**Hand-over note: adjustable spoke nipple wrench**

I visited a wholesaler who supplies cycle workshops and restorers of old wheels. Their mechanics meet square spoke nipples of many makes and ages. With fixed-size keys they either carry a handful or use one that is nearly right and rounds off the brass corners. They want one adjustable hand wrench that fits them all, and would take 4,000 a year.

What it must do:

- Grip any square nipple from 3.2 to 4.3 mm across the flats, on 2 mm spokes.
- On the common sizes, 3.2 to 3.5 mm, grip the flats within 1 degree of parallel and stay within 1 degree of the spoke's line. A tilted key is what ruins the corners.
- Go on over the largest nipple whichever way its corners point.
- Be set with finger and thumb, with no second tool. The setting must hold while the mechanic works round the wheel, and the wrench must open by itself when slackened.
- Turn a stiff nipple at 2 N m, and take 3 N m on a 3.3 mm square without permanent set. People will also overtighten the adjustment, so allow for twice normal finger effort.

It lives in an apron pocket, so it may be no more than 110 x 65 x 30 mm at any setting, and no more than 200 g. The workshops are damp and dirty. A drop of oil now and then is the only care it will get.

The buyer's price leaves us a works cost of 12 euros each, with tooling paid back within two years. How and where it is made is open.

The designer's answer:

**What the nipple does to the wrench**

A square turned between two flat faces pushes back at its corners. At 2 N m on a 3.3 mm square, each face takes up to 2,000 / 3.3 = 606 N, and at 3 N m it takes 909 N. These forces try to open the wrench, so the adjustment must lock against them.

The hand needs width too. Across a 47 mm body, 2 N m takes 2,000 / 47 = 43 N on each side, which fingers can give. I therefore let the body itself be the handle, turned about the spoke like a wing nut.

**Slide or pivot**

A sliding jaw stays parallel at every size. But 0.1 mm of play over a 10 mm slide already tilts it 0.6 degrees, and wear will add to that. It also needs closely machined ways, which the 12 euros will hardly bear. Two levers on a rivet are cheaper and stand dirt better. Their fault is that the faces are parallel at only one gap, so I put that gap at the common nipple.

The levers could cross like pliers, with a screw drawing the tails together. The levers swing 12.6 degrees between fully open and a 3.3 mm grip. A plain hole through a 6 mm tail would have to be about 1.4 mm longer than the screw is wide, and the screw's head would need a swivelling seat. If the levers do not cross, spreading the tails closes the jaws. The screw is then tapped into one tail and simply pushes on the other.

**Jaws and spoke guide**

The jaws stand 6 mm above a 7 mm thick body, with the nipple's axis 10 mm above the back. A 4.3 mm nipple then reaches from 7.85 to 12.15 mm, clear of the body and below the 0.5 mm rounding at the jaw tops.

The long lever's jaw face is plain and parallel to its centreline. The short lever's face is turned out by 11 degrees toward the nose, so the two are parallel at a gap of 3.3 mm. At 3.5 mm they are about 0.45 degrees out. A 15 mm radius leads into this land, and larger nipples bear on the curve.

The jaws hold the wrench true in one plane only. In the other it can tip along the flats, so the long tail ends in an upright slotted disc that takes the spoke. It belongs on the long lever because it then stays in line with the plain jaw at every setting. The slot is 7 mm wide, to find the spoke easily, and ends in a 2.5 mm notch. With a 3.5 mm nipple the spoke can move about 0.4 mm either way in the notch. Over the 91 mm from grip to disc that is 0.26 degrees.

**Screw and spring**

The screw sits 48 mm from the pivot and the middle of the grip 23.25 mm, a ratio of 2.06. One turn changes the gap by a little under 0.4 mm, so a fraction of a turn frees one nipple and grips the next.

I choose No. 10-32 UNF. It leaves 1.1 mm of steel on each side in the 7 mm tail, where a 6 mm thread would leave 0.5 mm. Its lead angle is 3.4 degrees, against a friction angle of nearly 10 degrees when oiled, so it locks itself.

I take finger effort as 0.2 N m. With a dry thread, friction 0.3, the screw pushes with 200 / (2.16 x tan 22.5°) = 224 N, or about 460 N at the jaws before friction at the tip. An oiled thread forced to 0.4 N m gives roughly 1,550 N at each jaw. That exceeds the 909 N from the nipple, so it is my design load. The screw then carries 1,550 / 2.06 = 750 N and the rivet 2,300 N.

The screw's tip is a 20 mm radius dome. I estimate 1,700 MPa of contact pressure at 750 N, where a hardened face starts to dent at about 2,000. A 5 mm dome would give 2.5 times the pressure and dent the lever. The tip bears on a spot face cut at 11 degrees, square to the screw at the common grip.

A compression spring between the noses opens the wrench. With 0.7 mm stainless wire, 5.5 mm outside and eight active coils, its rate is 70,000 x 0.7⁴ / (8 x 4.8³ x 8) = 2.4 N/mm. It is still squeezed about 2 mm when the tails meet, so some 5 N keeps it in its pockets. With the jaw tips together it is squeezed 10 mm, and the wire carries about 850 MPa in shear, where 1.4310 takes about 975.

**Pivot**

The levers are half-lapped, so both lie in one 7 mm body. The long lever's eye is 4 mm thick. The short lever's boss lies over it, 3 mm thick with 2 mm left under the rivet head.

The rivet has a 9.9 mm shoulder, 2.15 mm long, that stands on the eye. Spinning its tail over therefore clamps the rivet to the long lever and leaves the boss 0.15 mm of end play. The head is half sunk. Its top is at 8.15 mm and the spoke's underside at 9 mm, so they clear by 0.85 mm. Shear in the 8 mm stem is 2,300 / 50 = 46 MPa, where its soft stainless steel yields at about 100, with bending on top.

**Making 4,000 a year**

Milled from solid, the long lever needs a block of about 96 x 35 x 20 mm, half a kilogram of steel that mostly becomes swarf. Two years' output is 8,000 wrenches, over which a pair of forging dies for each lever would have to be paid back. So both levers are drop forged in 1.4021, a stainless steel with 13% chromium, each with one flat parting, 5 degrees of draft on the body and rounded edges. The laps, jaw faces, inner edges, slot and holes are machined afterwards.

I estimate a peak of 950 MPa in the short lever, beside its boss, at the design load. Soft steel would bend. Quenched, and tempered below 300 °C to 46 HRC, 1.4021 yields at about 1,250 MPa; hotter tempering would cost it rust resistance. The short tail is tapped before hardening. Movement of 0.1% would take up about 0.015 mm of the thread's fit, so the screw's pitch diameter is cut 0.05 to 0.10 mm under basic size.

The volume does not justify heading tools. The rivet is turned from 1.4567, which is soft enough to spin, and the thumbscrew from pre-hardened 1.4122 with an induction-hardened tip. The screw's 750 N is 58 MPa on its 12.9 mm², where that steel yields at 550. The spring is coiled automatically from 1.4310. There are no catalogue parts.

All of these are stainless steels, left bare and oiled. A drop of oil now and then can't keep the whole wrench covered, and plain steel would rust wherever it is dry. Plating would wear off the jaws and thread, and could turn the hard levers brittle. The forgings are annealed and blasted free of scale before machining, then hardened in vacuum so that they stay clean. Every part is passivated before assembly.

Thickness is a matter of mass. The levers cover about 2,300 mm², so each extra millimetre adds 18 g. A 10 mm body would pass 200 g.

**Putting it together**

1. Oil the laps and seat the spring in the long lever.
2. Catch the spring's other end in the short lever, squeeze, and nest the laps until the holes line up.
3. Insert the rivet from the front, support its head and spin the tail into the countersink.
4. Work the joint until the spring opens it unaided.
5. Oil the screw's thread and tip, run it in and check the grip and guide on a square gauge.

**Check against the brief**

- **Nipples of 3.2 to 4.3 mm:** met. The jaws close from 7.8 mm until their tips meet.
- **Parallel within 1 degree, 3.2 to 3.5 mm:** to be tested. Swing and play give about 0.7 degrees: 0.45 from the swing and, across it, 0.15 mm of end play over 16.4 mm, or 0.5 degrees. The jaws' twist under load comes on top and has still to be worked out.
- **In line with the spoke within 1 degree:** not met yet. The notch allows 0.26 degrees, but nothing sets the nipple's height between the jaws, and 1 mm off the middle adds 0.63 degrees. Beyond about 1.2 mm the limit is missed, so the jaws need a stop for the nipple, which isn't in the model yet.
- **Over the largest nipple at any angle:** met. Its diagonal is 6.1 mm and the jaws open to 7.8 mm at their narrowest.
- **Finger setting that holds:** met on the nipple, as the lead angle is 3.4 degrees against nearly 10 of friction; to be tested between nipples, where only the spring loads the screw.
- **Opens by itself:** about 5 N is left at full opening; to be tested on each joint after riveting.
- **2 N m working, 3 N m without set:** to be tested. Scaling the estimate gives 950 x 909 / 1,550 = 557 MPa in the levers. I want the rivet head examined after the proof torque on the first lot.
- **Twice finger effort:** to be tested; the margins are 950 against 1,250 MPa beside the boss and, smaller still, 1,700 against 2,000 MPa under the screw's tip. Two sums must be done before release: the rivet's bending, and the tip's pressure with the jaws shut empty, when it bears on the rim of its dome.
- **Size:** met. It is under 98 mm long, about 55 mm wide both fully open and fully shut (61 mm with the screw backed off to its last thread), and 24.3 mm thick over disc and screw head, against 110 x 65 x 30 mm.
- **Mass:** about 155 g by estimate, to be weighed.
- **Damp and dirt:** to be tested. The levers have the least chromium, 12% or more, and about 10.5% is enough to form the film that keeps rust off where the oil has gone. Wet grit held in the laps could still pit them, and stainless threads can seize when dry, so wrenches from the first lot are to be worked wet, gritty and unoiled.
- **12 euros and tooling payback:** not costed; quotes are needed before the dies are ordered. Forged levers and turned small parts serve it; stainless steel, vacuum hardening and passivating add to it.

Some weak spots stay open, and the buyer has yet to be asked about them. Large nipples touch the short jaw along a line, not a flat. At 4.3 mm the spoke barely reaches the notch, so the guide holds it loosely; a notch lengthened toward the slot's mouth would hold it better. The screw has no keeper and can be run right out and lost, so one must be added. Its head hangs below the body, so the wrench rocks on a bench.

design.py (build123d, millimetres) builds the pieces and their assembly, and ends with product, the parts list, where each made piece names the folder of its shop programs. Its other words: bodies: what moves as one, the first standing still; joins: how the copies of a body hold; joints: a tree, each at 0 in the pose drawn; stops: copies that meet at the end of a range; followers: pushed along until they touch; springs: their two ends; order: each copy with the way it comes from, and how far; show: about six seconds of the product at work; stands: false if it is held, hung or bolted down; set: formed after fitting; comes_out: pulls right out; yearly: how many are made in a year; spec: the ratings, loads, sizes and flows of such a product.

FILE: design.py
"""Adjustable spoke nipple wrench: two forged levers on a rivet, closed by a thumbscrew and opened by a spring."""
from math import cos, radians, sin, tan

from build123d import *


# What it grips: a square spoke nipple (0.130 in, the usual sizes are 3.2 to 3.5) on a 14 gauge spoke
NIPPLE = 3.3
SPOKE_D = 2

# Levers: origin on the pivot, back on z = 0, tail along +x. The long one lies toward +y, the short one toward -y.
THICK = 7
MID = THICK / 2  # the screw's axis, and the short lever's parting line
LONG_PARTING = 5.7  # the long lever is widest here, guide and all, so that its dies part in one plane
DRAFT = 5
EDGE_R = 1.2
ROOT_R = 1.5
STOCK = 1.7  # forged on the inner edges, which are milled
STOCK_BLEND = 2
NOSE = -25.5
JAW_TOP = 13
JAW_TOP_R = 0.5
JAW_BACK = -16
HEEL_Y = 13.5  # where the jaw's back turns toward the nose
HEEL_R = 3
JAW_FACE = 3.7
GRIP_Z = (THICK + JAW_TOP) / 2  # the nipple's axis
LAND_X = -21  # the short jaw's tip is turned out from here, to lie flat on the usual nipples
LAND_ANGLE = 11
LAND_R = 15  # the face curves into the land, and larger nipples bear on this curve
BOSS_R = 10.7
BOSS_FLAT = -10.2
CORNER_R = 1.1  # inside corners beside the short lever's boss
WEB_R = 4.3  # inside corners beside the long lever's eye
MOUTH_R = 3.5  # the short lever's recess opens out to clear the web behind the eye
LAP_Z = 4  # the lap faces: the long lever's eye lies below and takes more of the jaws' twist
LONG_LAP_R = 11  # the long lever's recess for the other's boss
LONG_ROOT = 1  # radius at the foot of that recess
SHORT_LAP_R = 11.2
SHORT_ROOT = 0.5
BOSS_BREAK = 0.8  # chamfer under the short lever's boss, to clear LONG_ROOT
SHORT_EDGE = 0.4
LONG_EDGE = 1.3
EDGE_END = 61  # the milled inner edges have run out here
BREAK = 0.5  # chamfer along the long lever's recess and inner edge
SPOT_D = 5  # spot face for the screw's tip, square to the screw when a nipple is gripped
SPOT_X = 48.5
SPOT_DEPTH = 0.4

# Spoke guide: a slotted disc across the long tail
GUIDE_X = 67.8
GUIDE_Y = 0.4
GUIDE_R = 9.8
GUIDE_THICK = 4.8
GUIDE_DRAFT = 3
GUIDE_FOOT = -0.3  # the disc is cut off level with the back
GUIDE_FACE = GUIDE_X - GUIDE_THICK / 2
GUIDE_ROOT = GUIDE_FACE + 0.2  # the tail's fillets run out just inside the disc
BEVEL = [(56, 1, 0.5), (GUIDE_FACE, 4.2, 0), (GUIDE_FACE, 2.6, 5)]  # corners of the bevel under the tail's inner edge
SLOT_W = 7
SLOT_END = 2.5
NOTCH_W = 2.5  # in the slot's end: it holds a spoke of up to 2.3 in line with the nipple
NOTCH_END = JAW_FACE - NIPPLE / 2 + SPOKE_D / 2 + 0.2
PRONG_Y = -4.7  # centre of the upper prong's rounded tip
PRONG_R = 2.6

# Forged outlines, as corners (x, outward, radius): the nose and swell of both levers, then each tail. The long one is cut off inside the guide.
SWELL = [(0, 1.5, 0), (NOSE, 1.5, 2.2), (-24.8, 10.4, 10), (-14, 18.9, 40), (-1.5, 25.8, 18)]
SHORT_TAIL = [(26.5, 13.4, 30), (35.5, 10.8, 12), (42.5, 6.6, 9), (60, 6.4, 2), (60, -1.1, 2), (0, -1.1, 0)]
LONG_TAIL = [(29.5, 12.8, 60), (72, 9.9, 2), (72, -1.5, 2), (GUIDE_ROOT, -1.5, 2), (GUIDE_ROOT, 2.5, ROOT_R), (51, -0.4, 20), (0, -0.4, 0)]

# Rivet
RIVET_HEAD_D = 13
RIVET_HEAD_H = 2  # half sunk in the boss
RIVET_HEAD_R = 0.6
HEAD_SINK = 1  # milled seat for the head
SEAT_D = 13.4
PIVOT_D = 10
SHOULDER_D = PIVOT_D - 0.1  # runs free after the lever's quench and the rivet's setting
LEAD_IN = 0.2
STEM_D = 8
SINK_D = 11  # countersink in the back
SET_CROWN = 0.7  # the spun head fills the countersink and stands proud: the crown takes up the forging's scatter
PLAY = 0.15  # end play between the head and its seat
UNDER_HEAD = THICK - HEAD_SINK + PLAY

# Thumbscrew, No. 10-32 UNF
SCREW_X = 48
THREAD_D = 4.83
PITCH = 25.4 / 32
ENTRY_D = 5.3  # countersink where the screw enters the short tail
TAIL_Y = -SHORT_TAIL[2][1]  # outer edge of the short tail
SCREW_L = 26
TIP_D = 3.2  # chamfered to below the thread's root
TIP_R = 20  # nearly flat, so that it doesn't dent the lever
TIP_H = TIP_R - (TIP_R**2 - TIP_D**2 / 4) ** 0.5
TIP_CHAMFER = (THREAD_D - TIP_D) / 2
NECK_R = 2
HEAD_D = 16
HEAD_H = 3.7
CROWN = 1.1
DIMPLE_D = 2
ROWS = 3
BEADS = 44  # in each row
BEAD_R = 0.6
KNURL = 0.25

# Spring
SPRING_X = -19.3
SPRING_Z = 3.8
SPRING_D = 5.5
WIRE = 0.7
COILS = 8
SPRING_FREE = 20
POCKET_D = 6  # drawn with a flat floor, though a twist drill makes it
POCKET_DEPTH = 5

# Angle between the levers
SET = 6
OPEN = -1.6  # the tails meet
SHUT = 18.5  # the jaw tips meet


def forged_lever(tail, side, parting, *reliefs):
    """A lever as it leaves the dies: drafted both ways from the parting line, with the jaw standing on its front face."""
    corners = [(x, side * y, r) for x, y, r in SWELL + tail]
    far, out = GUIDE_FACE + 0.3, 2 * HEEL_Y
    step = [(JAW_BACK, -out), (far, -out), (far, out), (JAW_BACK - HEEL_Y, out), (JAW_BACK, HEEL_Y)]
    with BuildPart() as front_face:
        with BuildSketch(Plane.XY.offset(THICK)) as plan:
            Polygon([(x, side * y) for x, y in step[::side]], align=None)
            fillet(plan.vertices().sort_by_distance((JAW_BACK, side * HEEL_Y))[0], HEEL_R)
        extrude(amount=JAW_TOP)
        draft(front_face.faces().filter_by(Plane.XY, reverse=True), Plane.XY.offset(THICK), -DRAFT)
        fillet(front_face.edges().group_by(Axis.Z)[0], ROOT_R)
    with BuildPart() as lever:
        with BuildSketch(Plane.XY.offset(parting)) as plan:
            Polygon([c[:2] for c in corners[::-side]], align=None)
            Circle(BOSS_R + STOCK)
            fillet([v for v in plan.vertices() if v.Y and abs(Vector(v).length - BOSS_R - STOCK) < 0.001], STOCK_BLEND)
            for x, y, r in corners:
                if r:
                    fillet(plan.vertices().sort_by_distance((x, y))[0], r)
        extrude(amount=JAW_TOP - parting, taper=DRAFT)
        mirror(about=Plane.XY.offset(parting))
        split(bisect_by=Plane.XY)
        add([front_face.part, *reliefs], mode=Mode.SUBTRACT)
        back, front = (level[0] for level in lever.faces().filter_by(Plane.XY).group_by(Axis.Z)[:2])
        fillet(back.edges() + front.edges().filter_by(GeomType.CIRCLE).filter_by(lambda e: e.center().X > 0), EDGE_R)
        fillet(lever.faces().group_by(Axis.Z)[-1].sort_by(Axis.X)[0].edges(), JAW_TOP_R)
    return lever.part


def forged_guide():
    """The guide disc, grown by its edge radius from a sharp core: round above the parting line and drafted both ways.
    Below, the prong is a flatter arc and the rest is as full as the tail."""
    a, lean = radians(DRAFT), tan(radians(GUIDE_DRAFT))
    r, foot = GUIDE_R - EDGE_R, GUIDE_FOOT + EDGE_R
    y, z = r * cos(a), GRIP_Z + r * sin(a)
    wide = y + (z - LONG_PARTING) * tan(a)
    flank = [(GUIDE_THICK / 2 - EDGE_R - abs(h - LONG_PARTING) * lean, h) for h in (0, LONG_PARTING, GRIP_Z + GUIDE_R)]
    with BuildPart() as guide:
        with BuildSketch(Plane.YZ):
            with BuildLine():
                ThreePointArc((y, z), (0, GRIP_Z + r), (-y, z))
                Line((-y, z), (-wide, LONG_PARTING))
                TangentArc((0, foot), (-wide, LONG_PARTING), tangent=(-1, 0))
                Polyline((0, foot), (wide - LONG_PARTING * tan(a), foot), (wide, LONG_PARTING), (y, z))
            make_face()
        extrude(amount=GUIDE_THICK, both=True)
        with BuildSketch(Plane.XZ):
            Polygon(flank + [(-x, h) for x, h in flank[::-1]], align=None)
        extrude(amount=2 * GUIDE_R, both=True, mode=Mode.INTERSECT)
        offset(amount=EDGE_R)
        split(bisect_by=Plane.XY)
    return Pos(GUIDE_X, GUIDE_Y) * guide.part


def forged_short_lever():
    return forged_lever(SHORT_TAIL, -1, MID)


def forged_long_lever():
    a, b, c = map(Vector, BEVEL)
    with BuildPart() as bevel:
        with Locations((GUIDE_ROOT, 0, 0)):
            Box(2 * GUIDE_R, 2 * GUIDE_R, 2 * GUIDE_R, align=(Align.MAX, Align.CENTER, Align.CENTER))
        split(bisect_by=Plane(a, z_dir=(b - a).cross(c - a)))
        fillet(bevel.edges().group_by(Axis.X)[-1].sort_by(Axis.Y)[-1], ROOT_R)
    with BuildPart() as lever:
        add(forged_lever(LONG_TAIL, 1, LONG_PARTING, bevel.part))
        split(bisect_by=Plane.YZ.offset(GUIDE_X), keep=Keep.BOTTOM)
        add(forged_guide())
    return lever.part


def inner_waste(side, edge, land):
    """What is milled off a forging's inner side, to leave the jaw face and the tail's inner edge."""
    tip = NOSE - 1
    line = [(tip, JAW_FACE + (LAND_X - tip) * tan(radians(land))), (LAND_X, JAW_FACE), (BOSS_FLAT, JAW_FACE), (BOSS_FLAT, edge),
            (EDGE_END, edge), (EDGE_END, -2 * BOSS_R), (tip, -2 * BOSS_R)]
    with BuildSketch() as waste:
        Polygon([(x, side * y) for x, y in line[::-side]], align=None)
        if land:
            fillet(waste.vertices().sort_by_distance((LAND_X, side * JAW_FACE))[0], LAND_R)
    return waste.sketch


def boss_waste(side, edge, land, corner):
    """The same with the boss left standing."""
    with BuildSketch() as boss:
        Circle(BOSS_R)
        split(bisect_by=Plane.YZ.offset(BOSS_FLAT))
    with BuildSketch() as waste:
        add(inner_waste(side, edge, land))
        add(boss.sketch, mode=Mode.SUBTRACT)
        fillet([waste.vertices().sort_by_distance((x, side * y))[0] for x, y in ((BOSS_R, edge), (BOSS_FLAT, JAW_FACE))], corner)
    return waste.sketch


def lap_waste(side, edge, land, recess, mouth):
    """The same in that half of the thickness which is recessed for the other lever's boss."""
    with BuildSketch() as waste:
        add(inner_waste(side, edge, land))
        Circle(recess)
        if mouth:
            fillet(waste.vertices().sort_by_distance((recess, side * edge))[0], mouth)
    return waste.sketch


def half_lap(waste, side, root):
    with BuildPart() as lap:
        with BuildSketch(Plane.XY.offset(LAP_Z)):
            add(waste)
        extrude(amount=JAW_TOP, dir=(0, 0, side))
        fillet(lap.faces().filter_by_position(Axis.Z, LAP_Z - 0.01, LAP_Z + 0.01).edges(), root)
    return lap.part


def spring_seat(side):
    return Plane((SPRING_X, side * JAW_FACE, SPRING_Z), z_dir=(0, side, 0))


def screw_spot():
    return Plane((SPOT_X, LONG_EDGE, MID), z_dir=Vector(0, 1).rotate(Axis.Z, -LAND_ANGLE))


def make_short_lever():
    with BuildPart() as lever:
        add(forged_short_lever())
        extrude(boss_waste(-1, SHORT_EDGE, LAND_ANGLE, CORNER_R), JAW_TOP, dir=(0, 0, 1), mode=Mode.SUBTRACT)
        add(half_lap(lap_waste(-1, SHORT_EDGE, LAND_ANGLE, SHORT_LAP_R, MOUTH_R), -1, SHORT_ROOT), mode=Mode.SUBTRACT)
        with BuildSketch(Plane.XZ):
            with Locations((LONG_LAP_R, LAP_Z)):
                RegularPolygon(LONG_LAP_R - BOSS_R + BOSS_BREAK, 4)
        revolve(axis=Axis.Z, revolution_arc=180, mode=Mode.SUBTRACT)
        with Locations((0, 0, THICK)):
            CounterBoreHole(PIVOT_D / 2, SEAT_D / 2, HEAD_SINK)
        with BuildSketch(spring_seat(-1)):
            Circle(POCKET_D / 2)
        extrude(amount=POCKET_DEPTH, mode=Mode.SUBTRACT)
        with Locations(Plane((SCREW_X, TAIL_Y, MID), z_dir=(0, -1, 0))):
            CounterSinkHole(THREAD_D / 2, ENTRY_D / 2, counter_sink_angle=90)
    return lever.part


def make_long_lever():
    with BuildPart() as lever:
        add(forged_long_lever())
        extrude(boss_waste(1, LONG_EDGE, 0, WEB_R), JAW_TOP, dir=(0, 0, 1), mode=Mode.SUBTRACT)
        add(half_lap(lap_waste(1, LONG_EDGE, 0, LONG_LAP_R, 0), 1, LONG_ROOT), mode=Mode.SUBTRACT)
        with Locations((0, 0, THICK - BREAK / 2)):
            Cone(LONG_LAP_R, LONG_LAP_R + BREAK, BREAK, mode=Mode.SUBTRACT)
        with BuildSketch(Plane.YZ):
            Polygon((LONG_EDGE, THICK - BREAK), (LONG_EDGE + BREAK, THICK), (LONG_EDGE, THICK), align=None)
        extrude(amount=EDGE_END, mode=Mode.SUBTRACT)
        with Locations(Plane.XY.reverse()):
            CounterSinkHole(STEM_D / 2, SINK_D / 2, counter_sink_angle=90)
        with BuildSketch(spring_seat(1)):
            Circle(POCKET_D / 2)
        extrude(amount=POCKET_DEPTH, mode=Mode.SUBTRACT)
        with BuildSketch(screw_spot().offset(SPOT_DEPTH)):
            Circle(SPOT_D / 2)
        extrude(amount=-SPOT_D, mode=Mode.SUBTRACT)
        for end, z, width in ((SLOT_END, THICK + SLOT_W / 2, SLOT_W), (NOTCH_END, GRIP_Z, NOTCH_W)):
            with Locations((GUIDE_X, end, z)):
                Box(2 * GUIDE_THICK, 2 * GUIDE_R, width, align=(Align.CENTER, Align.MAX, Align.CENTER), mode=Mode.SUBTRACT)
        with BuildSketch(Plane.XY.offset(THICK + SLOT_W)):
            with Locations((GUIDE_X, PRONG_Y)):
                Rectangle(2 * GUIDE_THICK, GUIDE_R, align=(Align.CENTER, Align.MAX))
                Circle(PRONG_R, mode=Mode.SUBTRACT)
        extrude(amount=GUIDE_R, mode=Mode.SUBTRACT)
    return lever.part


def make_rivet():
    """Shouldered, as set: the stem is spun into the long lever's countersink, and the short lever turns on the shoulder."""
    top = UNDER_HEAD + RIVET_HEAD_H
    with BuildPart() as rivet:
        with BuildSketch(Plane.XZ) as half:
            with BuildLine():
                TangentArc((0, -SET_CROWN), (SINK_D / 2, 0), tangent=(1, 0))
                Polyline((SINK_D / 2, 0), (STEM_D / 2, (SINK_D - STEM_D) / 2), (STEM_D / 2, LAP_Z), (SHOULDER_D / 2, LAP_Z), (SHOULDER_D / 2, UNDER_HEAD),
                         (RIVET_HEAD_D / 2, UNDER_HEAD), (RIVET_HEAD_D / 2, top), (0, top), (0, -SET_CROWN))
            make_face()
            fillet(half.vertices().sort_by_distance((RIVET_HEAD_D / 2, top))[0], RIVET_HEAD_R)
            chamfer(half.vertices().sort_by_distance((SHOULDER_D / 2, LAP_Z))[0], LEAD_IN)
        revolve(axis=Axis.Z)
    return rivet.part


def make_thumbscrew():
    """Origin under the head, shank along +z. The rim is knurled in staggered rows of round beads."""
    r, rim = THREAD_D / 2, HEAD_D / 2 - KNURL
    with BuildPart() as screw:
        with BuildSketch(Plane.XZ) as half:
            with BuildLine():
                Polyline((TIP_D / 2, SCREW_L - TIP_H), (r, SCREW_L - TIP_H - TIP_CHAMFER), (r, 0), (rim, 0), (rim, -HEAD_H))
                TangentArc((0, -HEAD_H - CROWN), (rim, -HEAD_H), tangent=(1, 0))
                Line((0, -HEAD_H - CROWN), (0, SCREW_L))
                TangentArc((0, SCREW_L), (TIP_D / 2, SCREW_L - TIP_H), tangent=(1, 0))
            make_face()
            fillet(half.vertices().sort_by_distance((r, 0))[0], NECK_R)
            with Locations((0, -HEAD_H - CROWN)):
                RegularPolygon(DIMPLE_D / 2, 4, mode=Mode.SUBTRACT)
        revolve(axis=Axis.Z)
        for row in range(ROWS):
            with Locations((0, 0, -(row + 0.5) * HEAD_H / ROWS)), PolarLocations(HEAD_D / 2 - BEAD_R, BEADS, row * 180 / BEADS):
                Sphere(BEAD_R, rotation=(0, 0, 180))
    return screw.part


def make_spring():
    with BuildPart() as spring:
        with BuildSketch():
            Circle(SPRING_D / 2)
            Circle(SPRING_D / 2 - WIRE, mode=Mode.SUBTRACT)
        extrude(amount=SPRING_L)
    return spring.part


def tip_y(angle):
    """Where the screw's tip stands when the levers are at that angle: its dome, or the dome's rim, touches the spot face."""
    spot = screw_spot().offset(SPOT_DEPTH).origin.rotate(Axis.Z, angle)
    skew = radians(angle - LAND_ANGLE)
    off = max(-TIP_D / 2, min(-TIP_R * sin(skew), TIP_D / 2))
    return spot.Y + (SCREW_X + off - spot.X) * tan(skew) + off**2 / (2 * TIP_R)


def screw_turn(y):
    """Degrees of the screw that bring its tip to y."""
    return round((y - tip_y(SET)) / PITCH * 360)


PIVOT = Vector(0, 0, HEAD_D / 2 - MID)
SHORT_SEAT = PIVOT + (SPRING_X, -JAW_FACE - POCKET_DEPTH, SPRING_Z)
LONG_SEAT = PIVOT + Vector(SPRING_X, JAW_FACE + POCKET_DEPTH, SPRING_Z).rotate(Axis.Z, SET)
SPRING_WAY = (LONG_SEAT - SHORT_SEAT).normalized()
SPRING_L = (LONG_SEAT - SHORT_SEAT).length - SPRING_D * tan(radians(SET / 2))
SPRING_FOOT = (SHORT_SEAT + LONG_SEAT - SPRING_WAY * SPRING_L) / 2
GRIP_X = (NOSE + LAND_X) / 2  # the middle of the jaws' grip
GRIP = 350  # newtons on each jaw that finger and thumb must give, at 0.2 N m on the screw
CLAMP = 1550  # newtons on each jaw with the oiled screw forced to 0.4 N m; 3 N m on a 3.3 square takes 910

if __name__ == "__main__":
    assembly = Compound(children=[
        Location(PIVOT) * make_short_lever(),  # Short lever-1
        Location(PIVOT, (0, 0, SET)) * make_long_lever(),  # Long lever-1
        Location(PIVOT) * make_rivet(),  # Rivet-1
        Location(PIVOT + (SCREW_X, tip_y(SET) - SCREW_L, MID), (-90, 0, 0)) * make_thumbscrew(),  # Thumbscrew-1
        Location(Plane(SPRING_FOOT, z_dir=SPRING_WAY)) * make_spring(),  # Spring-1
    ])

product = {
    "name": "Adjustable spoke nipple wrench",
    "yearly": 4000,
    "pieces": {  # the levers are quenched and tempered whole, to 46 HRC; every piece is passivated, and left bare and oiled
        "Short lever": {"folder": "short_lever", "material": "stainless steel 1.4021", "finish": "steel",
                        "threads": [{"male": False, "d": THREAD_D, "pitch": PITCH, "from": [SCREW_X, -SHORT_EDGE, MID], "to": [SCREW_X, TAIL_Y, MID]}]},
        "Long lever": {"folder": "long_lever", "material": "stainless steel 1.4021", "finish": "steel"},
        "Rivet": {"folder": "rivet", "material": "stainless steel 1.4567", "finish": "steel", "set": True},
        "Thumbscrew": {"folder": "thumbscrew", "material": "stainless steel 1.4122", "finish": "steel",
                       "threads": [{"male": True, "d": THREAD_D, "pitch": PITCH, "from": [0, 0, NECK_R], "to": [0, 0, SCREW_L]}]},
        "Spring": {"folder": "spring", "material": "stainless spring steel 1.4310", "finish": "steel"},
    },
    "bodies": {"short": ["Short lever-1"], "long": ["Long lever-1", "Rivet-1"], "screw": ["Thumbscrew-1"]},
    "joins": [["Rivet-1", "Long lever-1", "stake"]],
    "joints": [
        {"name": "jaw", "type": "hinge", "on": "short", "moves": "long", "at": list(PIVOT), "axis": [0, 0, 1], "range": [OPEN - SET, SHUT - SET]},
        {"name": "screw", "type": "screw", "on": "short", "moves": "screw", "at": list(PIVOT + (SCREW_X, 0, MID)), "axis": [0, 1, 0], "pitch": PITCH,
         "range": [screw_turn(TAIL_Y - PITCH), screw_turn(tip_y(SHUT))], "comes_out": True},
    ],
    "stops": [{"joint": "jaw", "at": angle - SET, "between": ["Long lever-1", "Short lever-1"]} for angle in (OPEN, SHUT)],
    # The spring holds the long tail on the screw's tip until the tails meet; the thread locks itself.
    "followers": [{"joint": "jaw", "between": ["Long lever-1", "Thumbscrew-1"], "toward": -1}],
    "springs": [{"copy": "Spring-1", "from": ["short", list(SPRING_FOOT)], "to": ["long", list(SPRING_FOOT + SPRING_WAY * SPRING_L)]}],
    "order": [
        {"put": ["Long lever-1"]},
        {"put": ["Spring-1"], "from": [0, -1, 0], "travel": 20},
        {"put": ["Short lever-1"], "from": [0, -1, 0], "travel": 30},
        {"put": ["Rivet-1"], "from": [0, 0, 1], "travel": 20},
        {"put": ["Thumbscrew-1"], "from": [0, -1, 0], "travel": 20},
    ],
    "show": [{"move": {"screw": screw_turn(tip_y(angle))}, "seconds": seconds} for angle, seconds in ((OPEN + 1, 1.5), (SHUT - 1, 3), (SET, 1.5))],
    "stands": False,
    "spec": {
        "size": [95, None, None],
        "work": [{"drive": "screw", "by": "finger", "out": "jaw", "travel": SHUT - OPEN, "newtons": GRIP * -GRIP_X}],
        "loads": [{"on": copy, "newtons": CLAMP, "way": [0, side, 0], "at": list(PIVOT + Vector(GRIP_X, side * JAW_FACE, GRIP_Z).rotate(Axis.Z, angle))}
                  for copy, side, angle in (("Long lever-1", 1, SET), ("Short lever-1", -1, 0))],
    },
}
